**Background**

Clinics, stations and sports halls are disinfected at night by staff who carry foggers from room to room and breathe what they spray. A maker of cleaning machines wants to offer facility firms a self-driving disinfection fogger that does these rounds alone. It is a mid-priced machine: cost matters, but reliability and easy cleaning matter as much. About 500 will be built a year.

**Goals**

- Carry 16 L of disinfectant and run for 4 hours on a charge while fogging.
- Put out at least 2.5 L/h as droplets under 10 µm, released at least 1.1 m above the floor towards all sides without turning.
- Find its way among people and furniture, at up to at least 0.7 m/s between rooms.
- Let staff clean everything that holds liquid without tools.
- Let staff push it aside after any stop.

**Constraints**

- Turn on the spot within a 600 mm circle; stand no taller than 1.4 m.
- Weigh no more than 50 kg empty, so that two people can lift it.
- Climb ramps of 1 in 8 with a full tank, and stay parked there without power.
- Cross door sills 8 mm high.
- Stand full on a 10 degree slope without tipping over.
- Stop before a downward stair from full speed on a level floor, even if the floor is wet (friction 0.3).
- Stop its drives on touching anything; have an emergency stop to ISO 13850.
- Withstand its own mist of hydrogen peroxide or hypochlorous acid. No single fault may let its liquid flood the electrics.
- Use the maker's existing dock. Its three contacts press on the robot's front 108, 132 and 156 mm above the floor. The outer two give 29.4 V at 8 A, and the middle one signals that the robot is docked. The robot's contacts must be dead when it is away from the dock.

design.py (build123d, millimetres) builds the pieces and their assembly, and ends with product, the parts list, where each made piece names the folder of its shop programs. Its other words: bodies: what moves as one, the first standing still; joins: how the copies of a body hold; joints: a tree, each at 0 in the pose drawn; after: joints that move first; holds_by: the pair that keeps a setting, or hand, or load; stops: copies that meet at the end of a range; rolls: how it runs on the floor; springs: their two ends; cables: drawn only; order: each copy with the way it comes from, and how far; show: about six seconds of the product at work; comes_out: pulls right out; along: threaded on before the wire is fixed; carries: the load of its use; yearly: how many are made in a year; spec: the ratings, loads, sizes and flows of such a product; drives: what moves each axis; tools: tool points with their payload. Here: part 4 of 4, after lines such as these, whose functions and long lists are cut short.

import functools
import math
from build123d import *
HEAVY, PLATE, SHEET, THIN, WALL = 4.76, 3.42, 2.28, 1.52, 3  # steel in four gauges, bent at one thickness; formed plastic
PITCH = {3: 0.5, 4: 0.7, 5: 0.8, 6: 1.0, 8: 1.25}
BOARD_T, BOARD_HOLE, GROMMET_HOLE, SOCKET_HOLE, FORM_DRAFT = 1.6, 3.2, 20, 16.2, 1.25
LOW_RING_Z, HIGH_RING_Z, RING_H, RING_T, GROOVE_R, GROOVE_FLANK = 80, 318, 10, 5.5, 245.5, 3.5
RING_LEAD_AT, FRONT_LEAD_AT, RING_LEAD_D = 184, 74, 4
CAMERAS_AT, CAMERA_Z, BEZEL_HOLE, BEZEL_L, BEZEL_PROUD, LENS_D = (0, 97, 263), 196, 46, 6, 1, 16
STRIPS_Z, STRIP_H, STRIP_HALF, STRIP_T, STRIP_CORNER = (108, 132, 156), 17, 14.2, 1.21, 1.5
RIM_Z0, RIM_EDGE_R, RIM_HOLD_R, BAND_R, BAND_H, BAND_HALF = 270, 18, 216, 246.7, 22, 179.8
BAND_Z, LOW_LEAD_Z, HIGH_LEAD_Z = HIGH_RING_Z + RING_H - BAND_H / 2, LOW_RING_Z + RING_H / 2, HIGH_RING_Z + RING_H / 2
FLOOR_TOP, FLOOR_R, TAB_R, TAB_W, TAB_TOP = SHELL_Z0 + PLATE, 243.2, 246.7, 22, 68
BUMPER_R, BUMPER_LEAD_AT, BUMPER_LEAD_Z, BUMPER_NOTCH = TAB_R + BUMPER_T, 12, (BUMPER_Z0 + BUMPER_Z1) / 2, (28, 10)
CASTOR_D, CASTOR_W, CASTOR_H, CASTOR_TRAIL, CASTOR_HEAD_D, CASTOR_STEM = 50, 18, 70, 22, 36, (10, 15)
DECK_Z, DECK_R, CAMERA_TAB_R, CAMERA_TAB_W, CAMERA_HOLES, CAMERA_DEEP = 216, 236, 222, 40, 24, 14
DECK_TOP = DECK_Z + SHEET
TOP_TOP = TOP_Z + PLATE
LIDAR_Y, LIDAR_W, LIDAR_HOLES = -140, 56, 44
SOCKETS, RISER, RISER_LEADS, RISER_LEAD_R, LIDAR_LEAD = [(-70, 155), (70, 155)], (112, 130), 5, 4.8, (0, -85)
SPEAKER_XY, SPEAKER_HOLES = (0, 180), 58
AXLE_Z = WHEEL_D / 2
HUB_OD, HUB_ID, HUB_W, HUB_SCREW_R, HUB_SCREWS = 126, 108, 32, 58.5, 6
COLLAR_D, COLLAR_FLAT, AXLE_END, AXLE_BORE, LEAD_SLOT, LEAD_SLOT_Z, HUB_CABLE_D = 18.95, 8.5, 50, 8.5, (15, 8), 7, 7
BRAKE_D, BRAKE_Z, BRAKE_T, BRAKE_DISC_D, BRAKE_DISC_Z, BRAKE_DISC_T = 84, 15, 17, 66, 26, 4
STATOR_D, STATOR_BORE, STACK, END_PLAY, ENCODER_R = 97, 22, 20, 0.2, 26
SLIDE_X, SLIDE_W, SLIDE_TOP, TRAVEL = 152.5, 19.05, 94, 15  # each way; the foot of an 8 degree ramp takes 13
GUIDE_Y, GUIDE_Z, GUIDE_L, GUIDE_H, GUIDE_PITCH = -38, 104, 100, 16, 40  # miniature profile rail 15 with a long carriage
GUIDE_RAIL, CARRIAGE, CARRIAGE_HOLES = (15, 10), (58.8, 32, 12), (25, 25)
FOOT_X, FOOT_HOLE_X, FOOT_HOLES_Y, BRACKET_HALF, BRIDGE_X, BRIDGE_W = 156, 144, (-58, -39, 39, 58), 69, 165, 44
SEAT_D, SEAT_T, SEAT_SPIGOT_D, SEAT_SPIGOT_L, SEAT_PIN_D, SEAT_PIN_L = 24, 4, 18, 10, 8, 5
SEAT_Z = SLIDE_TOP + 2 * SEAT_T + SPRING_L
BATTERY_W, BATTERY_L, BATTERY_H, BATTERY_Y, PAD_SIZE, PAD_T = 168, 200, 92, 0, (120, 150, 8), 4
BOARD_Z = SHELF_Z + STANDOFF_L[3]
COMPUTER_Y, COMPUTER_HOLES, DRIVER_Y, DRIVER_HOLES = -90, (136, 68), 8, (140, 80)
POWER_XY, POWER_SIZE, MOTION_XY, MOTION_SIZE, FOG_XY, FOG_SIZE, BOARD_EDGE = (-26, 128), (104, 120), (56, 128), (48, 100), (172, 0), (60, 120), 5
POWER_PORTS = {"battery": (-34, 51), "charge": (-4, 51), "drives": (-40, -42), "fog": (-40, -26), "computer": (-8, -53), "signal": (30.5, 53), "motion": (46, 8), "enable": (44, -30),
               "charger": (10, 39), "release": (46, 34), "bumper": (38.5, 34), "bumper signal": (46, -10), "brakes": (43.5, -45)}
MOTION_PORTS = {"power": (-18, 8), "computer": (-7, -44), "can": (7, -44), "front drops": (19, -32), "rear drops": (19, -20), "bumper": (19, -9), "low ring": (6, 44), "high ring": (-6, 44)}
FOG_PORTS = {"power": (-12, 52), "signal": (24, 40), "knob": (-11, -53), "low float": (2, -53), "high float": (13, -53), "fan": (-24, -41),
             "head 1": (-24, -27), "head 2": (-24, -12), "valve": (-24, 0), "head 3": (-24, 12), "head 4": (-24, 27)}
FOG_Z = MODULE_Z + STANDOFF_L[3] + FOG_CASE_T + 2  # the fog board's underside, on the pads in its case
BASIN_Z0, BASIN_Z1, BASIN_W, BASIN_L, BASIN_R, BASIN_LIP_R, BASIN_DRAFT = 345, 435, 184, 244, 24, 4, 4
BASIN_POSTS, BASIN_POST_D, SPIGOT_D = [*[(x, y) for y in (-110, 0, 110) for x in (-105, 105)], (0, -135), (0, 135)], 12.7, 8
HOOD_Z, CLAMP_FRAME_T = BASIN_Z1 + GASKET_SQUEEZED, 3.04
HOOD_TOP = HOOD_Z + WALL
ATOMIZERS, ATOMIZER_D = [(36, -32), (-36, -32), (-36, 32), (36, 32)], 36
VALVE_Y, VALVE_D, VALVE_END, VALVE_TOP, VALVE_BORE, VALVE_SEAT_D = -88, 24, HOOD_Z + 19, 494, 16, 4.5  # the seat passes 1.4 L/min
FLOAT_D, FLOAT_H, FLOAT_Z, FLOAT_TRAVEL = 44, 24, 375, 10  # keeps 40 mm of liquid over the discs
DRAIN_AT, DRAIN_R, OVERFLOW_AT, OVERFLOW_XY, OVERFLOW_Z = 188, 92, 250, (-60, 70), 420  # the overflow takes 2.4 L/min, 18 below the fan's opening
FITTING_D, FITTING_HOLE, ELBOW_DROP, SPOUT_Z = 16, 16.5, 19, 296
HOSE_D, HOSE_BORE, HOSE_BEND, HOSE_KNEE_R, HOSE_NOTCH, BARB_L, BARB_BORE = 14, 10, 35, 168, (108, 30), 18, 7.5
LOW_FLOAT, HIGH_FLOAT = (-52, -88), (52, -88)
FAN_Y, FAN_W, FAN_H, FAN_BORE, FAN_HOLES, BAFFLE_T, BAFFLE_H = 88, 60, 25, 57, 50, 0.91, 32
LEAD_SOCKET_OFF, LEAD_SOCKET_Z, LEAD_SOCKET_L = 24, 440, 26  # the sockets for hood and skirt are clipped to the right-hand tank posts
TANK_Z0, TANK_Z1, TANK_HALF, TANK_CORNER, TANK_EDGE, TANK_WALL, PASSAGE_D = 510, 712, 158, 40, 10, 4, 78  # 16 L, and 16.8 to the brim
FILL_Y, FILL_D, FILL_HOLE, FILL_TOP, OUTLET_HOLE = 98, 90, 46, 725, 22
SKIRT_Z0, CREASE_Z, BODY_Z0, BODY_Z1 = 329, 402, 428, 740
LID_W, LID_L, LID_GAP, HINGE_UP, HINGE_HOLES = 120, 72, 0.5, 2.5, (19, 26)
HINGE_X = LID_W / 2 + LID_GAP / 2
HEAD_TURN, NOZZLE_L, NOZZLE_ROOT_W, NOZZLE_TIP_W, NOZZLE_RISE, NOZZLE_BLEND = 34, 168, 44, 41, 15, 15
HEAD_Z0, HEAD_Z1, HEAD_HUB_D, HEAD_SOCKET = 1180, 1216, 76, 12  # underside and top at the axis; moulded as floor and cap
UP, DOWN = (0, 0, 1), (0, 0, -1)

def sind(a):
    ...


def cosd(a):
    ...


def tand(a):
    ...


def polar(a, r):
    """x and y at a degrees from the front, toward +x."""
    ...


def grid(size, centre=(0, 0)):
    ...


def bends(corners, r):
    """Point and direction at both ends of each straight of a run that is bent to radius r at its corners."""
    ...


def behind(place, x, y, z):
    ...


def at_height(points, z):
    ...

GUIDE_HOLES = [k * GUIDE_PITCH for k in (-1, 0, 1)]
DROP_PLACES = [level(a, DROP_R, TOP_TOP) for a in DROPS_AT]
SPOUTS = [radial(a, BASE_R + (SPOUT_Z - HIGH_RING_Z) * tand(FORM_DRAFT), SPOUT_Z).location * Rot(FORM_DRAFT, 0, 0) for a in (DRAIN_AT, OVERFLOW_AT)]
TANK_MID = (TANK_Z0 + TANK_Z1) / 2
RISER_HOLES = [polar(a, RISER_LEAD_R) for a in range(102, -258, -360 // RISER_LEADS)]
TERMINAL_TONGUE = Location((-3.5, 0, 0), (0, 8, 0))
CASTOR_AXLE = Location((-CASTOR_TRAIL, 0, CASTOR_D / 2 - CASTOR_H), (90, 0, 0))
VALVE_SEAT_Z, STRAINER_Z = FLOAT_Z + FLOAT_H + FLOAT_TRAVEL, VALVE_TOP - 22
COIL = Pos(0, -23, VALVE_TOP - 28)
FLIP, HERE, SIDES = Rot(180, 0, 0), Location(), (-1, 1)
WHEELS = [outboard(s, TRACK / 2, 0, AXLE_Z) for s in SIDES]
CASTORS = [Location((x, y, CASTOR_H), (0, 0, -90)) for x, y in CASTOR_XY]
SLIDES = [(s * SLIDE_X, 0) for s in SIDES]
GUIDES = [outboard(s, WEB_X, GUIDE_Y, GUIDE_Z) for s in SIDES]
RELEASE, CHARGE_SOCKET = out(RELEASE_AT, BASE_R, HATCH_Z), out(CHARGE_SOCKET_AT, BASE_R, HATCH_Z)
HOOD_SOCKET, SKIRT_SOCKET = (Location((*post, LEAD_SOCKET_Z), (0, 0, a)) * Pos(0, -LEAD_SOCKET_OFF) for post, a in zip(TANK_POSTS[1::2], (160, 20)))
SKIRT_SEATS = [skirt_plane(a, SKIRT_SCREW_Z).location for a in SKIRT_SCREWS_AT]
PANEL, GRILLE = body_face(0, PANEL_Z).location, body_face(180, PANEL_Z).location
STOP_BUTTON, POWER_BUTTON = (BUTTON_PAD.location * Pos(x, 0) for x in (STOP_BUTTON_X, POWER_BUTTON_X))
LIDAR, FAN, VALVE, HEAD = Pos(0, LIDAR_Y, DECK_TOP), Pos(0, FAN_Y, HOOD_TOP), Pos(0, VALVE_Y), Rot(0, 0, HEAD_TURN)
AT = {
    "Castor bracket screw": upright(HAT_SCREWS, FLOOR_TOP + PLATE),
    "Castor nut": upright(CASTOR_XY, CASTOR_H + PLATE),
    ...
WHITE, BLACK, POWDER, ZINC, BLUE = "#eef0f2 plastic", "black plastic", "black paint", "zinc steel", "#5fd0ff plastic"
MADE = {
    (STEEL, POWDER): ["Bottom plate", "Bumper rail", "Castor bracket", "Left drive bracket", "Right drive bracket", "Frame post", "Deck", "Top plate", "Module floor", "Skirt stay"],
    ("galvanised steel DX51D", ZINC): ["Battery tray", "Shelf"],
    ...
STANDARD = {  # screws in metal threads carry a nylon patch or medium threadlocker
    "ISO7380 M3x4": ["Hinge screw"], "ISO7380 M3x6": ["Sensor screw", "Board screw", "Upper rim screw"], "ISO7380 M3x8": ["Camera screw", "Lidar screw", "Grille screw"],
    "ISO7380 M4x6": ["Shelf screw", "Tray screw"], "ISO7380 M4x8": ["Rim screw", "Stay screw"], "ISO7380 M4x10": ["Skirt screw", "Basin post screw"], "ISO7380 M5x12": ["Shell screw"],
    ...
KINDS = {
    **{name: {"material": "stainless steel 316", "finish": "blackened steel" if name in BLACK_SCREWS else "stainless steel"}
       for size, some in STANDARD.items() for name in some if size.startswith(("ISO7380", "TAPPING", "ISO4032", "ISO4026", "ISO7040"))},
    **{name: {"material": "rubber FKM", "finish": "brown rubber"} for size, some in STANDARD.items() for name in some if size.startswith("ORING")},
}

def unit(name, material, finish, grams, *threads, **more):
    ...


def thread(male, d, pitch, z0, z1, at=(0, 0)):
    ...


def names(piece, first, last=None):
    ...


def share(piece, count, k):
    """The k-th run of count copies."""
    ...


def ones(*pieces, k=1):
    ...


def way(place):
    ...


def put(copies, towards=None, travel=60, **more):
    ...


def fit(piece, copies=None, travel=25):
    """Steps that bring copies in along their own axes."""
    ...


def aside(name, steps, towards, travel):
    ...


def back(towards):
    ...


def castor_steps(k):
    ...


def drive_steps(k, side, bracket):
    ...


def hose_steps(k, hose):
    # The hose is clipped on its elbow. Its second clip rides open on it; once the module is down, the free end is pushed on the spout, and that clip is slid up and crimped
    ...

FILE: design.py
def post_steps(k):
    return aside(f"post {k}", [put(f"Frame post-{k}"), put(share("Post standoff", 2, k), back(way(AT["Post standoff"][2 * k - 1])), 15),
                               *fit("Post nut", share("Post nut", 2, k) + share("Post nut", 2, k + 4), 10)], UP, 40)


def strip_steps(k):
    studs = [put(stud, back(way(place)), 20) for stud, place in zip(share("Strip stud", 2, k), AT["Strip stud"][2 * k - 2:])]
    return aside(f"strip {k}", [put(f"Charging strip-{k}"), *studs], FRONT, 30)


def stay_steps(k):
    return aside(f"stay {k}", [put(f"Skirt stay-{k}"), put(f"Stay standoff-{k}", back(way(SKIRT_SEATS[k - 1])), 12), *fit("Stay nut", share("Stay nut", 2, k), 10)], UP, 30)


FRONT, REAR, BRACKETS = (0, -1, 0), (0, 1, 0), ones("Left drive bracket", "Right drive bracket")
DECK_GROMMETS = [*names("Deck grommet", 1, 2), *ones("Riser grommet", "Lidar grommet")]
ORDER = [
    put("Bottom plate-1"), put("Bumper rail-1", DOWN, 40),
    *[step for k in (1, 2, 3, 4, 5) for step in castor_steps(k)], *fit("Castor bracket screw"),
    *[step for k, side, bracket in zip((1, 2), SIDES, BRACKETS) for step in drive_steps(k, side, bracket)], *fit("Bracket screw"),
    put("Speaker-1", UP), *fit("Sensor screw", names("Sensor screw", 1, 2)),
    *[step for k in (1, 2, 3, 4) for step in post_steps(k)], *fit("Post foot screw"),
    *aside("shelf", [put("Shelf-1"), put(names("Board standoff", 1, 16), DOWN, 15)], UP, 180), *fit("Shelf screw"),
    put(ones("Computer", "Motor driver", "Power board", "Motion board"), UP, 80), *fit("Board screw", names("Board screw", 1, 16)),
    *aside("deck", [put("Deck-1"), put(DECK_GROMMETS, UP, 15), *fit("Camera"), *fit("Camera screw"), put(ones("Lidar base", "Lidar head"), UP, 20), *fit("Lidar screw"),
                    put(names("Slot post", 1, 4), UP, 20), *fit("Slot post screw", names("Slot post screw", 1, 4))], UP, 60), *fit("Post head screw"),
    put(names("Deck drain", 1, 2), UP, 250), put("Deck seal-1", UP, 70), put("Bumper-1", FRONT, 260),
    *aside("front shell", [put("Front shell-1"), put("Strip carrier-1", REAR, 30), *[step for k in (1, 2, 3) for step in strip_steps(k)], *fit("Strip sleeve"), *fit("Strip terminal"), *fit("Strip washer"),
                           *fit("Strip spring washer"), *fit("Strip nut"), *fit("Camera bezel", names("Camera bezel", 1)), put(names("Seam gasket", 1, 2), REAR, 20), put("Lower light strip-1", FRONT, 260)], FRONT, 260),
    *aside("rear shell", [put("Rear shell-1"), put("Service frame-1", FRONT, 30), *fit("Camera bezel", names("Camera bezel", 2, 3)), put("Lower light strip-2", REAR, 260),
                          put(ones("Release switch body", "Release switch button"), way(RELEASE), 50), put("Release switch nut-1", back(way(RELEASE)), 45),
                          put("Charge socket-1", way(CHARGE_SOCKET), 20), *fit("Socket nut", names("Socket nut", 3)), put("Socket cap-1", way(CHARGE_SOCKET), 15)], REAR, 260),
    *fit("Shell screw"), *fit("Rim screw"),
    *aside("battery", [put("Battery tray-1"), put("Battery-1", UP), put("Battery pad-1", UP, 20)], DOWN, 110), *fit("Tray screw"),
    put("Service gasket-1", REAR, 30), put("Service cover-1", REAR, 30), *fit("Service screw"),
    *aside("top", [put("Upper rim-1"), put("Top plate-1", UP), *fit("Upper rim screw"), put("Light band-1", UP, 30), put("Upper light ring-1", UP, 30), put("Top grommet-1", UP, 15),
                   put(ones("Power socket", "Signal socket"), UP, 20), *fit("Socket nut", names("Socket nut", 1, 2)), put(names("Dowel", 1, 6), UP, 20), *fit("Dowel screw"),
                   put(names("Drop sensor", 1, 4), UP, 20), *fit("Sensor screw", names("Sensor screw", 3, 10)),
                   *[put(copy, way(spout), 40) for copy, spout in zip(ones("Drain coupling", "Overflow spout"), SPOUTS)], *fit("Spout nut", travel=35)], UP, 40),
    *fit("Slot post screw", names("Slot post screw", 5, 8)),
    *aside("atomizer module", [
        put("Module floor-1"), put(names("Board standoff", 17, 20), DOWN, 15), *aside("fog case", [put("Fog case-1"), put("Fog board-1", UP, 20)], UP, 20), *fit("Board screw", names("Board screw", 17, 20)),
        *[step for k in (1, 2, 3, 4) for step in stay_steps(k)], *fit("Stay screw"), put(names("Basin post", 1, len(BASIN_POSTS)), UP, 20), *fit("Basin post screw"),
        *aside("basin", [put("Basin-1"), put(names("Atomizer seal", 1, 4), UP, 100), put([*names("Atomizer", 1, 4), "Level switch-1"], UP, 130), *fit("Atomizer nut", travel=40),
                         *fit("Level switch nut", ["Level switch nut-1"]), put(ones("Drain flange", "Overflow pipe"), UP, 110),
                         *hose_steps(1, "Drain hose-1"), *hose_steps(2, "Overflow hose-1")], UP, 130), put("Basin gasket-1", UP, 20),
        *aside("hood", [put("Fog hood-1"), put(ones("Fan frame", "Fan rotor"), UP), put("Baffle-1", DOWN, 20), *fit("Fan screw"), put(ones("Valve body", "Valve float"), DOWN, 70), put("Valve nut-1", UP, 70),
                        put("Level switch-2", DOWN, 20), *fit("Level switch nut", ["Level switch nut-2"]), put("Feed valve-1", UP, 60), put("Strainer-1", UP, 40),
                        put("Air filter-1", UP, 45), *fit("Filter screw")], UP, 80),
        put("Clamp frame-1", UP, 80), *fit("Hood screw"),
        put(names("Tank post", 1, 4), UP, 25), *fit("Tank post screw"), put(ones("Hood socket", "Skirt socket"), UP, 110), put("Hood plug-1", UP, 70)], UP, 60), *fit("Module nut"),
    *[put(f"Hose clip-{2 * k}", back(way(spout)), 15) for k, spout in enumerate(SPOUTS, 1)], put(ones("Power plug", "Signal plug"), UP, 60),
    *aside("skirt", [
        put("Skirt-1"), put("Seam band-1", DOWN, 250), *fit("Cover insert"), put(ones("Stop button body", "Stop button head"), way(STOP_BUTTON), 30), put("Stop button nut-1", back(way(STOP_BUTTON)), 25),
        put("Stop button contacts-1", back(way(STOP_BUTTON)), 20), put(ones("Power switch body", "Power switch button"), way(POWER_BUTTON), 50), put("Power switch nut-1", back(way(POWER_BUTTON)), 45),
        *aside("panel", [put("Knob panel-1"), put(ones("Potentiometer body", "Potentiometer shaft"), back(way(PANEL)), 30), put("Potentiometer nut-1", way(PANEL), 25), put("Knob-1", way(PANEL), 25), *fit("Knob screw")], way(PANEL), 30),
        put("Inlet grille-1", REAR, 20), *fit("Grille screw"), *fit("Grille nut")], UP, 220), *fit("Skirt screw"), put("Skirt plug-1", UP, 130), put("Tank deck-1", UP, 70),
    *aside("tank", [put("Tank-1"), put("Tank outlet-1", DOWN, 20), put("Outlet seal-1", DOWN, 20), put("Fill plug-1", UP, 30)], UP, 100),
    *aside("fog pipe", [put("Fog pipe-1"), put("Pipe seal-1", UP, 15), put("Neck seal-1", DOWN, 15)], UP, 250),
    *aside("cover", [put("Body cover-1"), put("Level window-1", REAR, 20), put("Filler gasket-1", DOWN, 20), put(ones("Top cover", "Fill lid"), UP, 20), put("Collar-1", UP), *fit("Collar screw"),
                     *fit("Hinge insert"), put(ones("Hinge fixed leaf", "Hinge lid leaf"), UP, 15), *fit("Hinge screw")], UP, 200), *fit("Cover screw"),
    *aside("mast", [put("Mast-1"), put("Pipe seal-3", DOWN, 30), put("Pipe seal-2", DOWN, 15), *aside("head", [put("Head floor-1"), put("Head cap-1", UP, 20)], UP, 50)], UP, 60),
]


def cable(d, corners, finish="black rubber", moving=("frame", 0)):
    """A cable through corners, bent there at a little over three diameters; moving: the body that its first points ride on, and how many."""
    stops = bends(corners, 3.15 * d)
    return {"d": d, "finish": finish, "through": [[moving[0] if k < moving[1] else "frame", [round(v, 2) for v in p], [round(v, 3) for v in w]] for k, (p, w) in enumerate(stops)]}


def drop_to(board, name, z, shift=0):
    """The last two corners of a cable that comes down from height z onto a board's plug."""
    centre, ports, foot = {"power": (POWER_XY, POWER_PORTS, BOARD_Z), "motion": (MOTION_XY, MOTION_PORTS, BOARD_Z), "fog": (FOG_XY, FOG_PORTS, FOG_Z)}[board]
    x, y = centre[0] + ports[name][0] + shift, centre[1] + ports[name][1]
    return [(x, y, z), (x, y, foot + BOARD_T)]


def down_the_riser(k, z, under):
    """The corners of a lead that comes at height z to the sealing grommet's k-th hole, and leaves it at height under."""
    x, y = RISER[0] + RISER_HOLES[k][0], RISER[1] + RISER_HOLES[k][1]
    return [(x, y, z), (x, y, under)]


SIDE_Z, PLUG_TOP, HEAD_LEAD_Z, DROP_LEAD_Z = BOARD_Z + 16, TOP_TOP + 36, BASIN_Z0 - 22, TOP_TOP + 10
# Where leads are gathered into one jacket, under glue-lined sleeve, so that each plug's gland seals on a single round cable
HOOD_LEADS, HOOD_FEED, SKIRT_FEED = (95, -78, 497), behind(HOOD_SOCKET, 0, 0, -50), behind(SKIRT_SOCKET, 0, 0, -50)
BUTTON_LEADS, SKIRT_LEADS, SIGNAL_FORK = (88, 162, 362), (158, 40, 420), (110, 145, 350)
RED, YELLOW = "red rubber", "yellow rubber"
SIDE_NAMES = list(enumerate(("left", "right"), 1))

# Rails. Pack: 25.9 V, fused at 20 A. The dock gives 29.4 V 8 A on the outer strips, which are dead until it feeds the charge relay's coil through the middle one.
#   Run rail, behind the stop relay: wheel driver with its brake output 9 A; atomizer module 5.5 A, fused at 7.5 A.
#     The relay's coil lead runs through the bumper's break contacts, the release switch's break contact and the stop button's first contact.
#   Switched rail, fused at 3 A, behind the power switch: stop relay's coil, motion board with the lights 0.7 A, and the converter for 12 V 2.5 A (computer).
#   Enable, from the switched rail through the stop button's second contact: the driver's torque-off input. After any stop the driver waits for a reset.
#   The power board cuts the rails above when 40 Wh are left in the pack.
#   Reserve rail, straight from the pack on a 5 A fuse of its own: the release switch. The charge socket feeds it 29.4 V 3 A through a diode, which keeps the socket's pins dead.
# Hub motors (12 A peak), Hall sensors and encoders: the driver's two channels, by a 14-core cable through each axle. Driver: CAN from the motion board.
# Brakes (together 1 A to release and 0.2 A to hold): two cores of that cable, from the power board, where diodes join the driver's brake output and the release switch.
#   Springs apply them whenever the run rail is dead. The release switch then frees them for pushing and locks out the drives; on a flat pack the hand charger feeds it.
# Lidar, cameras, speaker: computer. Drop sensors (two to a plug), the bumper's signal, lights: motion board, whose inertial sensor sets the ramp speed.
# Ultrasonic heads (1.25 A each), fan, feed valve, level switches, knob: fog board. The feed valve is open only for fogging or draining, and the high level switch shuts it.
# Hood plug: fan, feed valve, high level switch. Skirt plug: knob, and stop button and power switch, whose cores go on to the signal plug.
# Fan and lights are pulsed down to a mean of 24 V. The two lower light strips share a plug.
# The fog board's leads are cast in with it; those of the heads and the low level switch are spliced to them under glue-lined sleeve, which also covers the lugs of knob and power switch.
# Leads to the shells have a service loop, and all cables are tied to the frame
CABLES = [
    cable(6, [(0, BATTERY_Y + BATTERY_L / 2, 106), (0, 130, 106), (-60, 219, 106), (-60, 219, 198), *drop_to("power", "battery", 198)], RED),
    *[cable(3, [behind(place * TERMINAL_TONGUE, -10.5, 0, 2.6), behind(place * TERMINAL_TONGUE, -22.5, 0, 2.6), (x, -205 + 8 * k, z), (x, -205 + 8 * k, 208 - 4 * k), *drop_to("power", "charge", 208 - 4 * k, 5 * k - 5)], RED)
      for k, (place, z) in enumerate(zip(AT["Strip terminal"], STRIPS_Z)) for x in [24]],
    cable(5, [(-45, DRIVER_Y + 40, BOARD_Z + 31), (-45, DRIVER_Y + 40, 200), *drop_to("power", "drives", 200)], RED),
    cable(3, [(18, DRIVER_Y + 40, BOARD_Z + 31), (18, DRIVER_Y + 40, 190), *drop_to("power", "enable", 190)], YELLOW),
    *[cable(3, [(s * 66, -6, SIDE_Z), (s * 84, -6, SIDE_Z), (s * 84, 30, z), (s * 60, 62, z), *drop_to("power", "brakes", z, 2.5 * s)], RED) for s, z in zip(SIDES, (182, 182))],
    cable(4, [behind(RELEASE, 0, 0, -37), behind(RELEASE, 0, 0, -55), (85, 160, 204), *drop_to("power", "release", 204)], YELLOW),
    cable(4, [behind(CHARGE_SOCKET, 0, 0, -12), behind(CHARGE_SOCKET, 0, 0, -45), (-70, 167, 182), *drop_to("power", "charger", 182)], RED),
    # Each hub's cable slants into the axle, and runs forward in a loop that takes up the wheel's travel; inside, its cores part for stator, brake and encoder
    *[cable(HUB_CABLE_D, [behind(wheel, 8, 0, 11.5), behind(wheel, 0, 0, 2), (s * 100, 0, AXLE_Z), (s * 100, -90, AXLE_Z), (s * 100, -90, SIDE_Z), (s * 100, -12, SIDE_Z), (s * 66, -12, SIDE_Z)], moving=(f"{side} carrier", 4))
      for s, wheel, (_, side) in zip(SIDES, WHEELS, SIDE_NAMES)],
    *[cable(d, [behind(wheel, *p) for p in (*run, (8, y, 11.5))], moving=(f"{side} carrier", 4)) for wheel, (_, side) in zip(WHEELS, SIDE_NAMES)
      for d, y, run in ((3, 2, [(29.8, 8.5, 6)]), (2, -2, [(26, -8, BRAKE_Z), (26, -8, 6)]), (2, 0, [(ENCODER_R, 0, -4), (ENCODER_R, 0, 8)]))],
    cable(4, [(-40, COMPUTER_Y + 34, BOARD_Z + 36), (-40, COMPUTER_Y + 34, 200), *drop_to("power", "computer", 200)], RED),
    cable(3, [*drop_to("power", "motion", 180)[::-1], (16, 110, 180), (42, 110, 180), *drop_to("motion", "power", 180)], "grey rubber"),  # seven cores, pin to pin
    cable(3, [(50, DRIVER_Y + 40, BOARD_Z + 31), (50, DRIVER_Y + 40, 193), *drop_to("motion", "can", 193)]),
    cable(3, [(40, COMPUTER_Y + 34, BOARD_Z + 36), (40, COMPUTER_Y + 34, 198), *drop_to("motion", "computer", 198)]),
    cable(3, [(0, LIDAR_Y + LIDAR_W / 2, DECK_TOP + 12), (*LIDAR_LEAD, DECK_TOP + 12), (*LIDAR_LEAD, BOARD_Z + 36)]),
    cable(3.5, [(0, -CAMERA_TAB_R, CAMERA_Z), (0, -165, CAMERA_Z), (0, -165, SIDE_Z), (0, COMPUTER_Y - 42, SIDE_Z)]),
    *[cable(3.5, [(*polar(a, CAMERA_TAB_R), CAMERA_Z), (*polar(a, 195), CAMERA_Z), (s * 175, -40, CAMERA_Z), (s * 116, -80, SIDE_Z + 8), (s * 62, -80, SIDE_Z + 8)]) for s, a in zip((1, -1), CAMERAS_AT[1:])],
    cable(3, [(*SPEAKER_XY, FLOOR_TOP + 20), (*SPEAKER_XY, 95), (-111, 100, 95), (-111, 80, SIDE_Z), (-111, -112, SIDE_Z), (-62, -112, SIDE_Z)]),
    *[cable(3, [behind(place, 0, 8, 10), behind(place, 0, 24, 10), *at_height(by, DROP_LEAD_Z), *down_the_riser(k, DROP_LEAD_Z, z), *drop_to("motion", port, z, shift)])
      for place, (k, by, port, z, shift) in zip(DROP_PLACES, ((0, [(128, 90)], "front drops", 184, 1.5), (1, [], "front drops", 188, -1.5), (2, [(-85, 120)], "rear drops", 196, -1.5), (4, [], "rear drops", 192, 1.5)))],
    *[cable(1.6, [(*polar(BUMPER_LEAD_AT, TAB_R), BUMPER_LEAD_Z + s), (*polar(BUMPER_LEAD_AT, 234 + s), BUMPER_LEAD_Z + s), (*polar(BUMPER_LEAD_AT, 234 + s), 208 + s), (30, 60, 208 + s),
                  *drop_to("power", "bumper", 208 + s, s)], YELLOW) for s in SIDES],
    cable(2.5, [*drop_to("power", "bumper signal", 172)[::-1], *drop_to("motion", "bumper", 172)]),
    cable(3, [(*polar(RING_LEAD_AT, GROOVE_R), LOW_LEAD_Z), (*polar(RING_LEAD_AT, 215), LOW_LEAD_Z), (*polar(RING_LEAD_AT, 215), 186), *drop_to("motion", "low ring", 186, -1.25)]),
    cable(3, [(*polar(FRONT_LEAD_AT, GROOVE_R), LOW_LEAD_Z), (*polar(FRONT_LEAD_AT, 230), LOW_LEAD_Z), (*polar(FRONT_LEAD_AT, 230), 208), (110, 120, 208), *drop_to("motion", "low ring", 208, 1.25)]),
    cable(3, [(*polar(RING_LEAD_AT, BAND_R), HIGH_LEAD_Z), (*polar(RING_LEAD_AT - 1, 224), HIGH_LEAD_Z), (*polar(RING_LEAD_AT - 1, 224), 289), (10, 135, 289), *down_the_riser(3, 289, 200), *drop_to("motion", "high ring", 200)]),
    cable(5, [(*SOCKETS[0], TOP_TOP - 12), (*SOCKETS[0], 190), *drop_to("power", "fog", 190)], RED),
    cable(5, [(*SOCKETS[1], TOP_TOP - 12), (*SOCKETS[1], 192), *drop_to("power", "signal", 192)]),
    cable(5, [(*SOCKETS[0], PLUG_TOP), (*SOCKETS[0], 342), (30, 149, 342), (70, 134, 342), (160, 122, 342), *drop_to("fog", "power", 342)], RED),
    cable(5, [(*SOCKETS[1], PLUG_TOP), (*SOCKETS[1], SIGNAL_FORK[2]), SIGNAL_FORK]),
    cable(3, [SIGNAL_FORK, (150, 135, 350), *drop_to("fog", "signal", 350)]),
    cable(4, [SIGNAL_FORK, (154, 112, 356), (*SKIRT_FEED[:2], 364), SKIRT_FEED], YELLOW),
    cable(3, [SKIRT_FEED, (*SKIRT_FEED[:2], 376), *drop_to("fog", "knob", 376)]),
    *[cable(5, [behind(socket, 0, 0, -LEAD_SOCKET_L), feed]) for socket, feed in ((HOOD_SOCKET, HOOD_FEED), (SKIRT_SOCKET, SKIRT_FEED))],
    *[cable(2.5, [HOOD_FEED, (*HOOD_FEED[:2], z), *drop_to("fog", port, z)]) for port, z in (("fan", 345), ("high float", 352), ("valve", 360))],
    # The skirt's own leads
    cable(5, [SKIRT_LEADS, (*SKIRT_LEADS[:2], 497), behind(SKIRT_SOCKET, 0, 0, 57), behind(SKIRT_SOCKET, 0, 0, 36)]),
    cable(4, [BUTTON_LEADS, (135, 150, 372), (158, 110, 395), (*SKIRT_LEADS[:2], 395), SKIRT_LEADS], YELLOW),
    *[cable(2, [behind(STOP_BUTTON, -19, y, -40), behind(STOP_BUTTON, -40, y, -40), BUTTON_LEADS], YELLOW) for y in (5, -5)],
    *[cable(2, [behind(STOP_BUTTON, 19, y, -40), behind(STOP_BUTTON, x, y, -40), (24 - x, 160, z), (50, 156, z), BUTTON_LEADS], YELLOW) for y, x, z in ((5, 28, 346), (-5, 32, 340))],
    *[cable(2, [behind(POWER_BUTTON, x, 0, -37), behind(POWER_BUTTON, x, 0, deep), (0, 162, z), (50, 164, z), BUTTON_LEADS]) for x, deep, z in ((0, -44, 333), (5.5, -47, 329))],
    cable(3, [behind(PANEL, 0, -17.5, -2), behind(PANEL, 0, -19, -14), (0, -158, 420), (125, -158, 395), (158, -120, 395), (*SKIRT_LEADS[:2], 395), SKIRT_LEADS]),
    # The hood's own leads
    cable(5, [HOOD_LEADS, behind(HOOD_SOCKET, 0, 0, 57), behind(HOOD_SOCKET, 0, 0, 36)]),
    cable(2.5, [(FAN_W / 2, FAN_Y, HOOD_TOP + 12), (72, 70, HOOD_TOP + 12), (72, -60, 490), HOOD_LEADS]),
    *[cable(1.6, [behind(VALVE * COIL, 11, 0, z), behind(VALVE * COIL, 50, 0, z), HOOD_LEADS], finish) for z, finish in ((3, RED), (-3, "black rubber"))],
    cable(2.5, [(*HIGH_FLOAT, HOOD_Z + 12), (*HIGH_FLOAT, HOOD_LEADS[2]), HOOD_LEADS]),
    cable(2.5, [(*LOW_FLOAT, BASIN_Z0 + WALL - 12), (*LOW_FLOAT, 322), (120, -75, 322), *drop_to("fog", "low float", 322)]),
    *[cable(3, [(x + 17, y, HEAD_LEAD_Z), (90, y, HEAD_LEAD_Z), *drop_to("fog", port, HEAD_LEAD_Z)], RED) for (x, y), port in zip(ATOMIZERS[0::3], ("head 1", "head 4"))],
    *[cable(3, [(x + 12, y * 0.625, HEAD_LEAD_Z), (-10, y / 5, HEAD_LEAD_Z), (60, y / 5, HEAD_LEAD_Z), (100, y * 0.375, HEAD_LEAD_Z), *drop_to("fog", port, HEAD_LEAD_Z)], RED)
      for (x, y), port in zip(ATOMIZERS[1:3], ("head 2", "head 3"))],
]

HUB_MOTOR = "frameless outrunner motor 108 x 20, 24 V 100 W, 5 N m, 12 N m peak, Hall sensors"
BRAKE = "spring-applied holding brake 84 x 17, 6 N m, 24 V, 12 W to release and 2.5 W to hold"
CASTOR = "stainless swivel castor, stem 50 x 18, M10 x 15, 40 kg"
GUIDE_UNIT = "profile rail and carriage miniature 15, long, 100 long, stainless, sealed, rail tapped M4 from below, 6.37 kN"
LIDAR_UNIT = "360 degree lidar with brushless motor, 56 x 56 x 44, 5 V 2 W, 10 turns a second"
FAN_UNIT = "sealed axial fan IP68 with brushless motor and ball bearings, 60 x 60 x 25, 24 V 6 W, 62 m3/h, 170 Pa"  # about 38 m3/h through hood, mast and nozzles
VALVE_UNIT = "vertical float valve M24, PP with FKM seals, seat 4.5"
POT = "rotary potentiometer 16 mm, 10k linear, D shaft 20, M7"
STOP_UNIT = "emergency stop button 22 mm, 40 mm head, twist release, 2 NC"
SWITCH_UNIT = "panel push button 22 mm, latching, flush, 5 A"
RELEASE_UNIT = "panel push button 22 mm with gasket, IP67, latching, flush, 1 NO and 1 NC, 5 A"
HINGE_UNIT = "butt hinge 40 x 30 x 1, black stainless steel, 2 screws a leaf"
SOCKET_THREADS = thread(True, 16, 1, 0, -9), thread(True, 16, 1, 2, 9)
LEAD_PINS = ("Hood", 6), ("Skirt", 8)
FITTING_THREAD = thread(True, FITTING_D, 1.5, -1, -12)
CASTOR_NAMES = list(enumerate([*[f"{end} {side} castor" for end in ("front", "rear") for _, side in SIDE_NAMES], "nose castor"], 1))
ALONG_X = [1, 0, 0]

product = {
    "name": "Disinfection fogging robot, 16 L",
    "yearly": 500,
    "pieces": {
        **{name: {"folder": name.lower().replace(" ", "_"), "material": material, "finish": finish} for (material, finish), some in MADE.items() for name in some},
        **{name: {"bought": size, **KINDS.get(name, {})} for size, some in STANDARD.items() for name in some},
        "Castor head": unit(CASTOR, "stainless steel 304", "stainless steel", 37, thread(True, CASTOR_STEM[0], 1.5, 0, CASTOR_STEM[1])),
        "Castor fork": unit(CASTOR, "stainless steel 304", "stainless steel", 57),
        "Castor wheel": unit(CASTOR, "rubber", "grey", 32),
        "Stator": unit(HUB_MOTOR, "electrical steel and copper", "copper", 900),
        "Rotor": unit(HUB_MOTOR, "steel and magnets", "blackened steel", 250),
        "Brake body": unit(BRAKE, "steel and copper", "blackened steel", 480),
        "Brake disc": unit(BRAKE, "steel with friction linings", "dark grey", 30),
        "Encoder head": unit("magnetic encoder read head, 5 V, 4096 counts", "FR4", "green", 2),
        "Encoder ring": unit("multipole encoder ring 42 x 54 x 5", "bonded ferrite", BLACK, 16),
        "Shaft seal": unit("rotary shaft seal 15 x 26 x 5, type A, nbr", "rubber NBR", "black rubber", 3),
        "Hub cap": unit("sealing end cap 26 x 5, nbr", "rubber NBR", "black rubber", 3),
        "Guide rail": unit(GUIDE_UNIT, "hardened stainless steel", "ground steel", 106, *[thread(False, 4, PITCH[4], 0, 8.5, (x, 0)) for x in GUIDE_HOLES]),
        "Guide carriage": unit(GUIDE_UNIT, "hardened stainless steel", "ground steel", 92, *[thread(False, 3, PITCH[3], GUIDE_H, GUIDE_H - 4, p) for p in grid(CARRIAGE_HOLES)]),
        "Stop screw": unit("shoulder screw 8 x 20, M6, ISO 7379, 12.9", "alloy steel 12.9", "blackened steel", 15, thread(True, 6, 1, 0, -11)),
        "Drop sensor": unit("time-of-flight drop sensor, 3 degree beam, to 1 m, 250 readings a second, IP65, 5 V 30 mA", "ABS", BLACK, 6),
        "Speaker": unit("boxed loudspeaker 48 x 40 x 20, 8 ohm, 3 W", "ABS", BLACK, 35),
        "Battery": unit("lithium-ion battery pack 7S8P 25.9 V 40 Ah, with protection board and thermistor", "cells in an ABS case", "#2a56a8 plastic", 5500),
        "Computer": unit("fanless navigation computer with Wi-Fi, 12 V 15 W", "aluminium", "dark grey paint", 520),
        "Motor driver": unit("two-channel hub motor servo driver, 24 V, 15 A a channel, brake output 1.5 A, CAN", "aluminium", POWDER, 430),
        **{name: unit(f"split sealing grommet for a 20 mm hole in 2.3 mm plate and {cables}, IP65", "rubber EPDM", "black rubber", 3)
           for name, cables in (("Deck grommet", "one 5 mm cable"), ("Riser grommet", "five 3 mm cables"), ("Lidar grommet", "one 3 mm cable"))},
        "Deck seal": unit("self-adhesive strip of soft closed-cell EPDM foam 8 x 10, cut to length", "foam", "black foam", 15),
        "Top grommet": unit("split sealing grommet for a 20 mm hole in 3.5 mm plate and five 3 mm cables, IP65", "rubber EPDM", "black rubber", 3),
        "Camera": unit("USB camera 32 x 32 with 16 mm lens barrel, 5 V 1 W", "aluminium", "#14181f paint", 35, *[thread(False, 3, 0.5, 0, 8, (s * CAMERA_HOLES / 2, 0)) for s in SIDES]),
        "Lidar base": unit(LIDAR_UNIT, "aluminium", POWDER, 70, *[thread(False, 3, 0.5, 0, 8, p) for p in grid((LIDAR_HOLES, LIDAR_HOLES))]),
        "Lidar head": unit(LIDAR_UNIT, "PC", BLACK, 40),
        "Strip terminal": unit("ring terminal M4 for 2.5 mm2", "tinned copper", "tin", 1),
        "Strip sleeve": unit("round spacer 6 x 4.2 x 5, brass", "brass", "nickel", 0.6),
        "Strip spring washer": unit("spring lock washer M4, DIN 127 B, 4.1 x 7.6 x 0.9", "stainless spring steel 301", "stainless steel", 0.19),
        "Module nut": unit("serrated flange nut M8, A4, DIN 6923", "stainless steel 316", "stainless steel", 7.9, thread(False, 8, PITCH[8], 0, 8)),
        "Bumper": unit("switching safety edge 10 x 10 with self-adhesive back, 770 long, break contacts, 30 V 0.5 A", "rubber EPDM", "black rubber", 80),
        "Lower light strip": unit("blue neon LED strip 10 x 5.5, 24 V 3.5 W, 780 long", "TPU", BLUE, 48),
        "Upper light ring": unit("blue neon LED strip 10 x 5.5, 24 V 7 W, 1560 long", "TPU", BLUE, 96),
        "Power socket": unit("keyed screw-lock panel socket M16 with gasket, IP67, for 4 mm plate, 2 pins, 125 V, 10 A", "zinc", "nickel", 9, *SOCKET_THREADS),
        "Signal socket": unit("keyed screw-lock panel socket M16 with gasket, IP67, for 4 mm plate, 8 pins, 125 V, 5 A", "zinc", "nickel", 9, *SOCKET_THREADS),
        "Socket nut": unit("panel nut M16 x 1", "brass", "nickel", 3, thread(False, 16, 1, 0, 3)),
        "Power plug": unit("keyed screw-lock cable plug M16, IP67, 2 pins, 125 V, 10 A", "zinc", "nickel", 16, thread(False, 16, 1, 3, 9)),
        "Signal plug": unit("keyed screw-lock cable plug M16, IP67, 8 pins, 125 V, 5 A", "zinc", "nickel", 16, thread(False, 16, 1, 3, 9)),
        "Charge socket": unit("keyed screw-lock panel socket M16 with gasket, IP67, for 4 mm plate, 3 pins, 125 V, 7 A", "zinc", "nickel", 9, *SOCKET_THREADS),
        "Socket cap": unit("screw-on sealing cap for an M16 panel socket", "zinc", "nickel", 7, thread(False, 16, 1, 3, 9)),
        **{f"{name} socket": unit(f"keyed screw-lock in-line socket M16, IP67, {pins} pins, 125 V, 5 A, in a clip for 16 mm rod", "PA6", BLACK, 16, SOCKET_THREADS[1]) for name, pins in LEAD_PINS},
        **{f"{name} plug": unit(f"keyed screw-lock cable plug M16, IP67, {pins} pins, 125 V, 5 A", "zinc", "nickel", 16, thread(False, 16, 1, 3, 9)) for name, pins in LEAD_PINS},
        "Hood screw": unit("knurled thumb screw M4 x 10, with collar, head 16 x 9.5", "stainless steel 316", "stainless steel", 8.5, thread(True, 4, PITCH[4], 0, -10)),
        "Cover screw": unit("knurled thumb screw M4 x 8, head 16 x 3.5", "stainless steel 316", "stainless steel", 6, thread(True, 4, PITCH[4], 0, -8)),
        "Air filter": unit("filter guard 64 x 64 x 10 with snap-on cover and washable 30 ppi mat, holes 50 x 50", "PP", BLACK, 9),
        "Strainer": unit("drop-in strainer for a 16 mm bore, 0.4 mm mesh", "PP", WHITE, 0.4),
        "Atomizer": unit("ultrasonic atomizer head with oscillator, 3 discs, 1.7 MHz, 24 V 30 W (20 to 30 V), 0.75 L/h", "stainless steel 316", "stainless steel", 190, thread(True, ATOMIZER_D, 1.5, -1, -14)),
        "Atomizer seal": unit("flat sealing ring 36.5 x 50 x 2, FKM", "rubber FKM", "brown rubber", 3),
        "Atomizer nut": unit("panel nut M36 x 1.5", "PA6", BLACK, 3, thread(False, ATOMIZER_D, 1.5, 0, 6)),

        "Level switch": unit("reed float switch M10 with gasket, 24 V 0.5 A", "PP", WHITE, 10, thread(True, 10, 1.5, 0, -12)),
        "Level switch nut": unit("panel nut M10 x 1.5", "PP", WHITE, 0.5, thread(False, 10, 1.5, 0, 5)),
        "Fan frame": unit(FAN_UNIT, "pbt, glass-filled", BLACK, 38),
        "Fan rotor": unit(FAN_UNIT, "pbt, glass-filled, on a steel ring magnet", "dark grey plastic", 26),
        "Valve body": unit(VALVE_UNIT, "PP", WHITE, 25, thread(True, VALVE_D, 1.5, HOOD_Z, VALVE_END)),
        "Valve float": unit(VALVE_UNIT, "PP", "blue plastic", 10),
        "Feed valve": unit("solenoid valve, normally closed, direct acting, 24 V 3 W, PP with FKM seals, M24 outlet, inlet socket 16 with opening pin", "PP", WHITE, 75,
                           thread(False, VALVE_D, 1.5, VALVE_END - 8, VALVE_END)),
        "Drain flange": unit("flush tank outlet M16 with FKM gasket", "PP", WHITE, 2, FITTING_THREAD),
        "Overflow pipe": unit("standpipe 14 x 72 on a tank outlet M16 with FKM gasket", "PP", WHITE, 7, FITTING_THREAD),
        "Basin elbow": unit("swivel elbow M16 with FKM seal, for 10 mm hose", "PP", WHITE, 5, thread(False, FITTING_D, 1.5, 0, -9.6)),
        "Drain hose": unit("silicone hose 10 x 14", "silicone", "#d8dcdc rubber", 12, flexible=True, tube=HOSE_D),
        "Overflow hose": unit("silicone hose 10 x 14", "silicone", "#d8dcdc rubber", 14, flexible=True, tube=HOSE_D),
        "Hose clip": unit("one-ear hose clip 14 x 6", "stainless steel 304", "stainless steel", 1.8),
        "Drain coupling": unit("panel quick coupling M16 with shut-off valve, PP with FKM seals, for 10 mm hose", "PP", WHITE, 7, FITTING_THREAD),
        "Overflow spout": unit("panel spout M16 with duckbill valve that opens at 4 mbar, PP, for 10 mm hose", "PP", WHITE, 4, FITTING_THREAD),
        "Spout nut": unit("panel nut M16 x 1.5", "PP", WHITE, 0.6, thread(False, FITTING_D, 1.5, 0, 5)),
        "Valve nut": unit("panel nut M24 x 1.5", "PP", WHITE, 2, thread(False, VALVE_D, 1.5, 0, 6)),
        "Tank outlet": unit("self-closing tank outlet 16 mm for spin welding", "HDPE", WHITE, 9),
        "Fill plug": unit("vented flanged plug for a 46 hole, flange 56, with pull knob", "silicone", "grey rubber", 16),
        "Stop button body": unit(STOP_UNIT, "pa6", BLACK, 14, thread(True, 22, 1.5, -13, -0.5)),
        "Stop button head": unit(STOP_UNIT, "pa6", "red plastic", 14),
        "Stop button nut": unit(STOP_UNIT, "pa6", "grey plastic", 4, thread(False, 22, 1.5, -8, -2)),
        "Stop button contacts": unit(STOP_UNIT, "pa6", "grey plastic", 28),
        "Power switch body": unit(SWITCH_UNIT, "stainless steel 304", "stainless steel", 29, thread(True, 22, 1, 0, -16)),
        "Power switch button": unit(SWITCH_UNIT, "stainless steel 304", "stainless steel", 5),
        "Power switch nut": unit(SWITCH_UNIT, "nickel brass", "nickel", 5, thread(False, 22, 1, -2, -5)),
        "Release switch body": unit(RELEASE_UNIT, "stainless steel 304", "stainless steel", 29, thread(True, 22, 1, 0, -16)),
        "Release switch button": unit(RELEASE_UNIT, "stainless steel 304", "stainless steel", 5),
        "Release switch nut": unit(RELEASE_UNIT, "nickel brass", "nickel", 5, thread(False, 22, 1, -2, -5)),
        "Potentiometer body": unit(POT, ZINC, ZINC, 6.5, thread(True, 7, 0.75, 1, 7)),
        "Potentiometer shaft": unit(POT, "aluminium", "aluminium", 1.6),
        "Potentiometer nut": unit(POT, "nickel brass", "nickel", 0.8, thread(False, 7, 0.75, 2, 4.5)),
        "Hinge fixed leaf": unit(HINGE_UNIT, "stainless steel 304", POWDER, 8),
        "Hinge lid leaf": unit(HINGE_UNIT, "stainless steel 304", POWDER, 6),
    },
    "bodies": {
        "frame": ["Bottom plate-1"],
        **{f"{side} carrier": [*ones("Wheel carrier", "Guide carriage", "Axle", "Stator", "Encoder head", "Brake body", "Axle clamp", "Stop screw", "Stop ring", "Lower spring seat", k=k),
                           *share("Bearing inner ring", 2, k), *share("Clamp screw", 2, k), *share("Carriage screw", 4, k)] for k, side in SIDE_NAMES},
        **{f"{side} wheel": [*ones("Wheel rim", "Rotor", "Tyre", "Encoder ring", "Brake disc", "Brake cover", "Wheel cover", "Hub cap", "Shaft seal", k=k),
                             *share("Bearing outer ring", 2, k), *share("Wheel screw", 2 * HUB_SCREWS, k)] for k, side in SIDE_NAMES},
        **{f"{name} fork": [f"Castor fork-{k}"] for k, name in CASTOR_NAMES},
        **{f"{name} wheel": [f"Castor wheel-{k}"] for k, name in CASTOR_NAMES},
        "lidar head": ["Lidar head-1"], "fan rotor": ["Fan rotor-1"], "float": ["Valve float-1"], "stop head": ["Stop button head-1"], "power button": ["Power switch button-1"],
        "release button": ["Release switch button-1"],
        "knob": ones("Knob", "Knob screw", "Potentiometer shaft"),
        "lid": [*ones("Fill lid", "Hinge lid leaf"), *names("Hinge screw", 1, 2), *names("Hinge insert", 1, 2)], "plug": ["Fill plug-1"],
    },
    "joins": [
        *[[f"{a}-{k}", f"{b}-{k}", "glue"] for k in (1, 2) for a, b in (("Stator", "Axle"), ("Brake body", "Axle"), ("Encoder head", "Stator"), ("Encoder ring", "Wheel cover"), ("Rotor", "Wheel rim"), ("Tyre", "Wheel rim"))],
        *[[f"{a}-{k}", f"{b}-{k}", "press"] for k in (1, 2) for a, b in (("Hub cap", "Brake cover"), ("Shaft seal", "Wheel cover"))],
        *[[copy, f"{cover}-{k}", "press"] for k in (1, 2) for copy, cover in zip(share("Bearing outer ring", 2, k), ("Brake cover", "Wheel cover"))],
        ["Bumper rail-1", "Bottom plate-1", "weld"],  # stitch welded from below, before coating
        # Self-clinching parts, which the sheet flows into, and inserts that are melted in
        *[[copy, f"{host}-{k}", "press"] for piece, count, host, hosts in (("Post standoff", 2, "Frame post", 4), ("Board standoff", 16, "Shelf", 1), ("Strip stud", 2, "Charging strip", 3),
                                                                           ("Stay standoff", 1, "Skirt stay", 4), ("Stay nut", 2, "Skirt stay", 4))
          for k in range(1, hosts + 1) for copy in share(piece, count, k)],
        *[[copy, f"Frame post-{k}", "press"] for k in (1, 2, 3, 4) for copy in share("Post nut", 2, k) + share("Post nut", 2, k + 4)],
        *[[copy, BRACKETS[k - 1], "press"] for k in (1, 2) for copy in share("Bracket nut", len(FOOT_HOLES_Y), k)],
        *[[copy, "Module floor-1", "press"] for copy in names("Board standoff", 17, 20)],
        *[[copy, host, "press"] for k, host in ((1, "Fill lid-1"), (2, "Top cover-1")) for copy in share("Hinge insert", 2, k)],
        *[[copy, "Seam band-1", "press"] for copy in names("Cover insert", 1, 2)],
        # Rubber rings that are stretched on
        *[[f"Stop ring-{k}", f"Stop screw-{k}", "press"] for k in (1, 2)], ["Neck seal-1", "Fog pipe-1", "press"],
        ["Pipe seal-1", "Fog pipe-1", "press"], *[[copy, "Mast-1", "press"] for copy in names("Pipe seal", 2, 3)],
        *[[copy, "Deck-1", "snap"] for copy in DECK_GROMMETS], ["Top grommet-1", "Top plate-1", "snap"],
        *[[copy, hose, "crimp"] for k, hose in enumerate(ones("Drain hose", "Overflow hose"), 1) for copy in share("Hose clip", 2, k)],
        *[[f"{hose}-1", tail, "press"] for k, hose, spout in ((1, "Drain hose", "Drain coupling"), (2, "Overflow hose", "Overflow spout")) for tail in (f"Basin elbow-{k}", f"{spout}-1")],
        ["Hood socket-1", "Tank post-2", "clamp"], ["Skirt socket-1", "Tank post-4", "clamp"],
        *[["Tank deck-1", post, "rests"] for post in names("Tank post", 1, 4)], ["Tank-1", "Tank deck-1", "rests"], ["Fog pipe-1", "Fog hood-1", "rests"], ["Strainer-1", "Feed valve-1", "rests"],
        *[[f"{a}-{k}", f"{b}-1", "glue"] for k in (1, 2) for a, b in (("Seam gasket", "Front shell"), ("Deck drain", "Deck"))],
        *[[copy, "Collar-1", "press"] for copy in names("Pipe seal", 2, 3)],  # the mast stands on the collar's ledge, and its O-rings grip by friction
        ["Tank outlet-1", "Tank-1", "weld"],  # spin welded
        *[[f"Camera bezel-{k}", shell, "glue"] for k, shell in ((1, "Front shell-1"), (2, "Rear shell-1"), (3, "Rear shell-1"))], ["Lower light strip-2", "Rear shell-1", "glue"],
        *[ones(a, b) + ["glue"] for a, b in (
            ("Service frame", "Rear shell"), ("Service gasket", "Service cover"), ("Bumper", "Bumper rail"), ("Lower light strip", "Front shell"), ("Light band", "Upper rim"), ("Upper light ring", "Light band"),
            ("Battery pad", "Battery"), ("Fog board", "Fog case"), ("Filler gasket", "Body cover"), ("Deck seal", "Deck"), ("Top cover", "Body cover"), ("Level window", "Body cover"), ("Knob panel", "Skirt"),
            ("Seam band", "Skirt"), ("Head cap", "Head floor"), ("Mast", "Head floor"))],
    ],
    "joints": [
        *[{"name": f"{side} suspension", "type": "slide", "on": "frame", "moves": f"{side} carrier", "at": behind(guide, 0, 0, GUIDE_H), "axis": UP, "range": [-TRAVEL, TRAVEL]}
          for (_, side), guide in zip(SIDE_NAMES, GUIDES)],
        *[{"name": f"{side} wheel", "type": "hinge", "on": f"{side} carrier", "moves": f"{side} wheel", "at": [*wheel.position], "axis": ALONG_X} for (_, side), wheel in zip(SIDE_NAMES, WHEELS)],
        *[{"name": f"{name} swivel", "type": "hinge", "on": "frame", "moves": f"{name} fork", "at": [*castor.position], "axis": UP} for (_, name), castor in zip(CASTOR_NAMES, CASTORS)],
        *[{"name": f"{name} wheel", "type": "hinge", "on": f"{name} fork", "moves": f"{name} wheel", "at": [*(castor * CASTOR_AXLE).position], "axis": ALONG_X} for (_, name), castor in zip(CASTOR_NAMES, CASTORS)],
        {"name": "lidar", "type": "hinge", "on": "frame", "moves": "lidar head", "at": [*LIDAR.position], "axis": UP},
        {"name": "fan", "type": "hinge", "on": "frame", "moves": "fan rotor", "at": [*FAN.position], "axis": UP},
        {"name": "fog knob", "type": "hinge", "on": "frame", "moves": "knob", "at": [*PANEL.position], "axis": back(way(PANEL)), "range": [-150, 150]},
        {"name": "fill lid", "type": "hinge", "on": "frame", "moves": "lid", "at": [HINGE_X, FILL_Y, BODY_Z1 + HINGE_UP], "axis": REAR, "range": [0, 178], "holds_by": "hand"},
        {"name": "fill plug", "type": "slide", "on": "frame", "moves": "plug", "at": [0, FILL_Y, FILL_TOP], "axis": UP, "range": [0, 40], "after": {"fill lid": 120}, "comes_out": True, "holds_by": "hand"},
        {"name": "float valve", "type": "slide", "on": "frame", "moves": "float", "at": [0, VALVE_Y, FLOAT_Z], "axis": UP, "range": [0, FLOAT_TRAVEL], "holds_by": "load"},
        {"name": "emergency stop", "type": "slide", "on": "frame", "moves": "stop head", "at": [*STOP_BUTTON.position], "axis": back(way(STOP_BUTTON)), "range": [0, 5]},
        {"name": "power switch", "type": "slide", "on": "frame", "moves": "power button", "at": [*POWER_BUTTON.position], "axis": back(way(POWER_BUTTON)), "range": [0, 3]},
        {"name": "brake release", "type": "slide", "on": "frame", "moves": "release button", "at": [*RELEASE.position], "axis": back(way(RELEASE)), "range": [0, 3]},
    ],
    "stops": [
        *[{"joint": f"{side} suspension", "at": end, "between": [f"Stop ring-{k}", BRACKETS[k - 1]]} for k, side in SIDE_NAMES for end in (-TRAVEL, TRAVEL)],
        {"joint": "fill lid", "at": 0, "between": ones("Fill lid", "Body cover")},
        {"joint": "fill lid", "at": 178, "between": ["Hinge screw-1", "Hinge screw-3"]},
        *[{"joint": "float valve", "at": end, "between": ones("Valve float", "Valve body")} for end in (0, FLOAT_TRAVEL)],
    ],
    "springs": [{"copy": f"Spring-{k}", "from": ["frame", [x, y, SEAT_Z - SEAT_T]], "to": [f"{side} carrier", [x, y, SLIDE_TOP + SEAT_T]]} for (k, side), (x, y) in zip(SIDE_NAMES, SLIDES)],
    "rolls": {"along": FRONT, "wheels": [*[[f"{side} wheel", f"Tyre-{k}"] for k, side in SIDE_NAMES], *[[f"{name} wheel", f"Castor wheel-{k}"] for k, name in CASTOR_NAMES]]},
    "drives": [
        *[{"joint": f"{side} wheel", "by": ones("Stator", "Rotor", k=k), "rated": 5, "peak": 12, "speed": 600, "brake": True} for k, side in SIDE_NAMES],
        {"joint": "lidar", "by": ones("Lidar base", "Lidar head"), "rated": 0.01, "peak": 0.02, "speed": 3600},
        {"joint": "fan", "by": ones("Fan frame", "Fan rotor"), "rated": 0.004, "peak": 0.008, "speed": 48000},
    ],
    "tools": [{"on": "Tank-1", "at": [0, 0, TANK_MID], "payload_kg": 16}],
    "carries": [{"on": ["Tank-1"], "newtons": 160}],
    "cables": CABLES,
    "order": ORDER,
    "show": [
        {"move": {"fill lid": 120}, "seconds": 0.5},
        {"move": {"fill plug": 40}, "seconds": 0.4},
        {"move": {"fill plug": 0, "float valve": FLOAT_TRAVEL}, "seconds": 0.4},
        {"move": {"fill lid": 0}, "seconds": 0.5},
        {"light": True, "move": {"fog knob": 140}, "seconds": 0.6},
        {"move": {"roll": 900, "lidar": 3600, "fan": 7200}, "seconds": 3, "steady": True},
        {"move": {"roll": 1050, "lidar": 4680, "fan": 9360, "float valve": 0}, "seconds": 1},
    ],
    "spec": {
        "size": [2 * BUMPER_R, 2 * BUMPER_R + 2, 1260], "grams": 47000,
        "volts": 25.9, "watts": 194, "run_hours": 4,
        "flows": [
            {"of": "water", "bar": 0.03, "in": [0, VALVE_Y, TANK_Z0 + 2], "out": [12, VALVE_Y, VALVE_SEAT_Z + 2.5], "open": {"float valve": 0}, "shut": {"float valve": FLOAT_TRAVEL}, "bore": 4},
            {"of": "water", "bar": 0.01, "in": [*OVERFLOW_XY, OVERFLOW_Z - 3], "out": behind(SPOUTS[1], 0, 0, 9), "bore": 7},
            {"of": "air", "bar": 0, "in": [20, FAN_Y, HOOD_Z + 1], "out": [150 * cosd(HEAD_TURN), 150 * sind(HEAD_TURN), (HEAD_Z0 + HEAD_Z1) / 2 + 150 * tand(NOZZLE_RISE)], "bore": 15},
        ],
    },
}
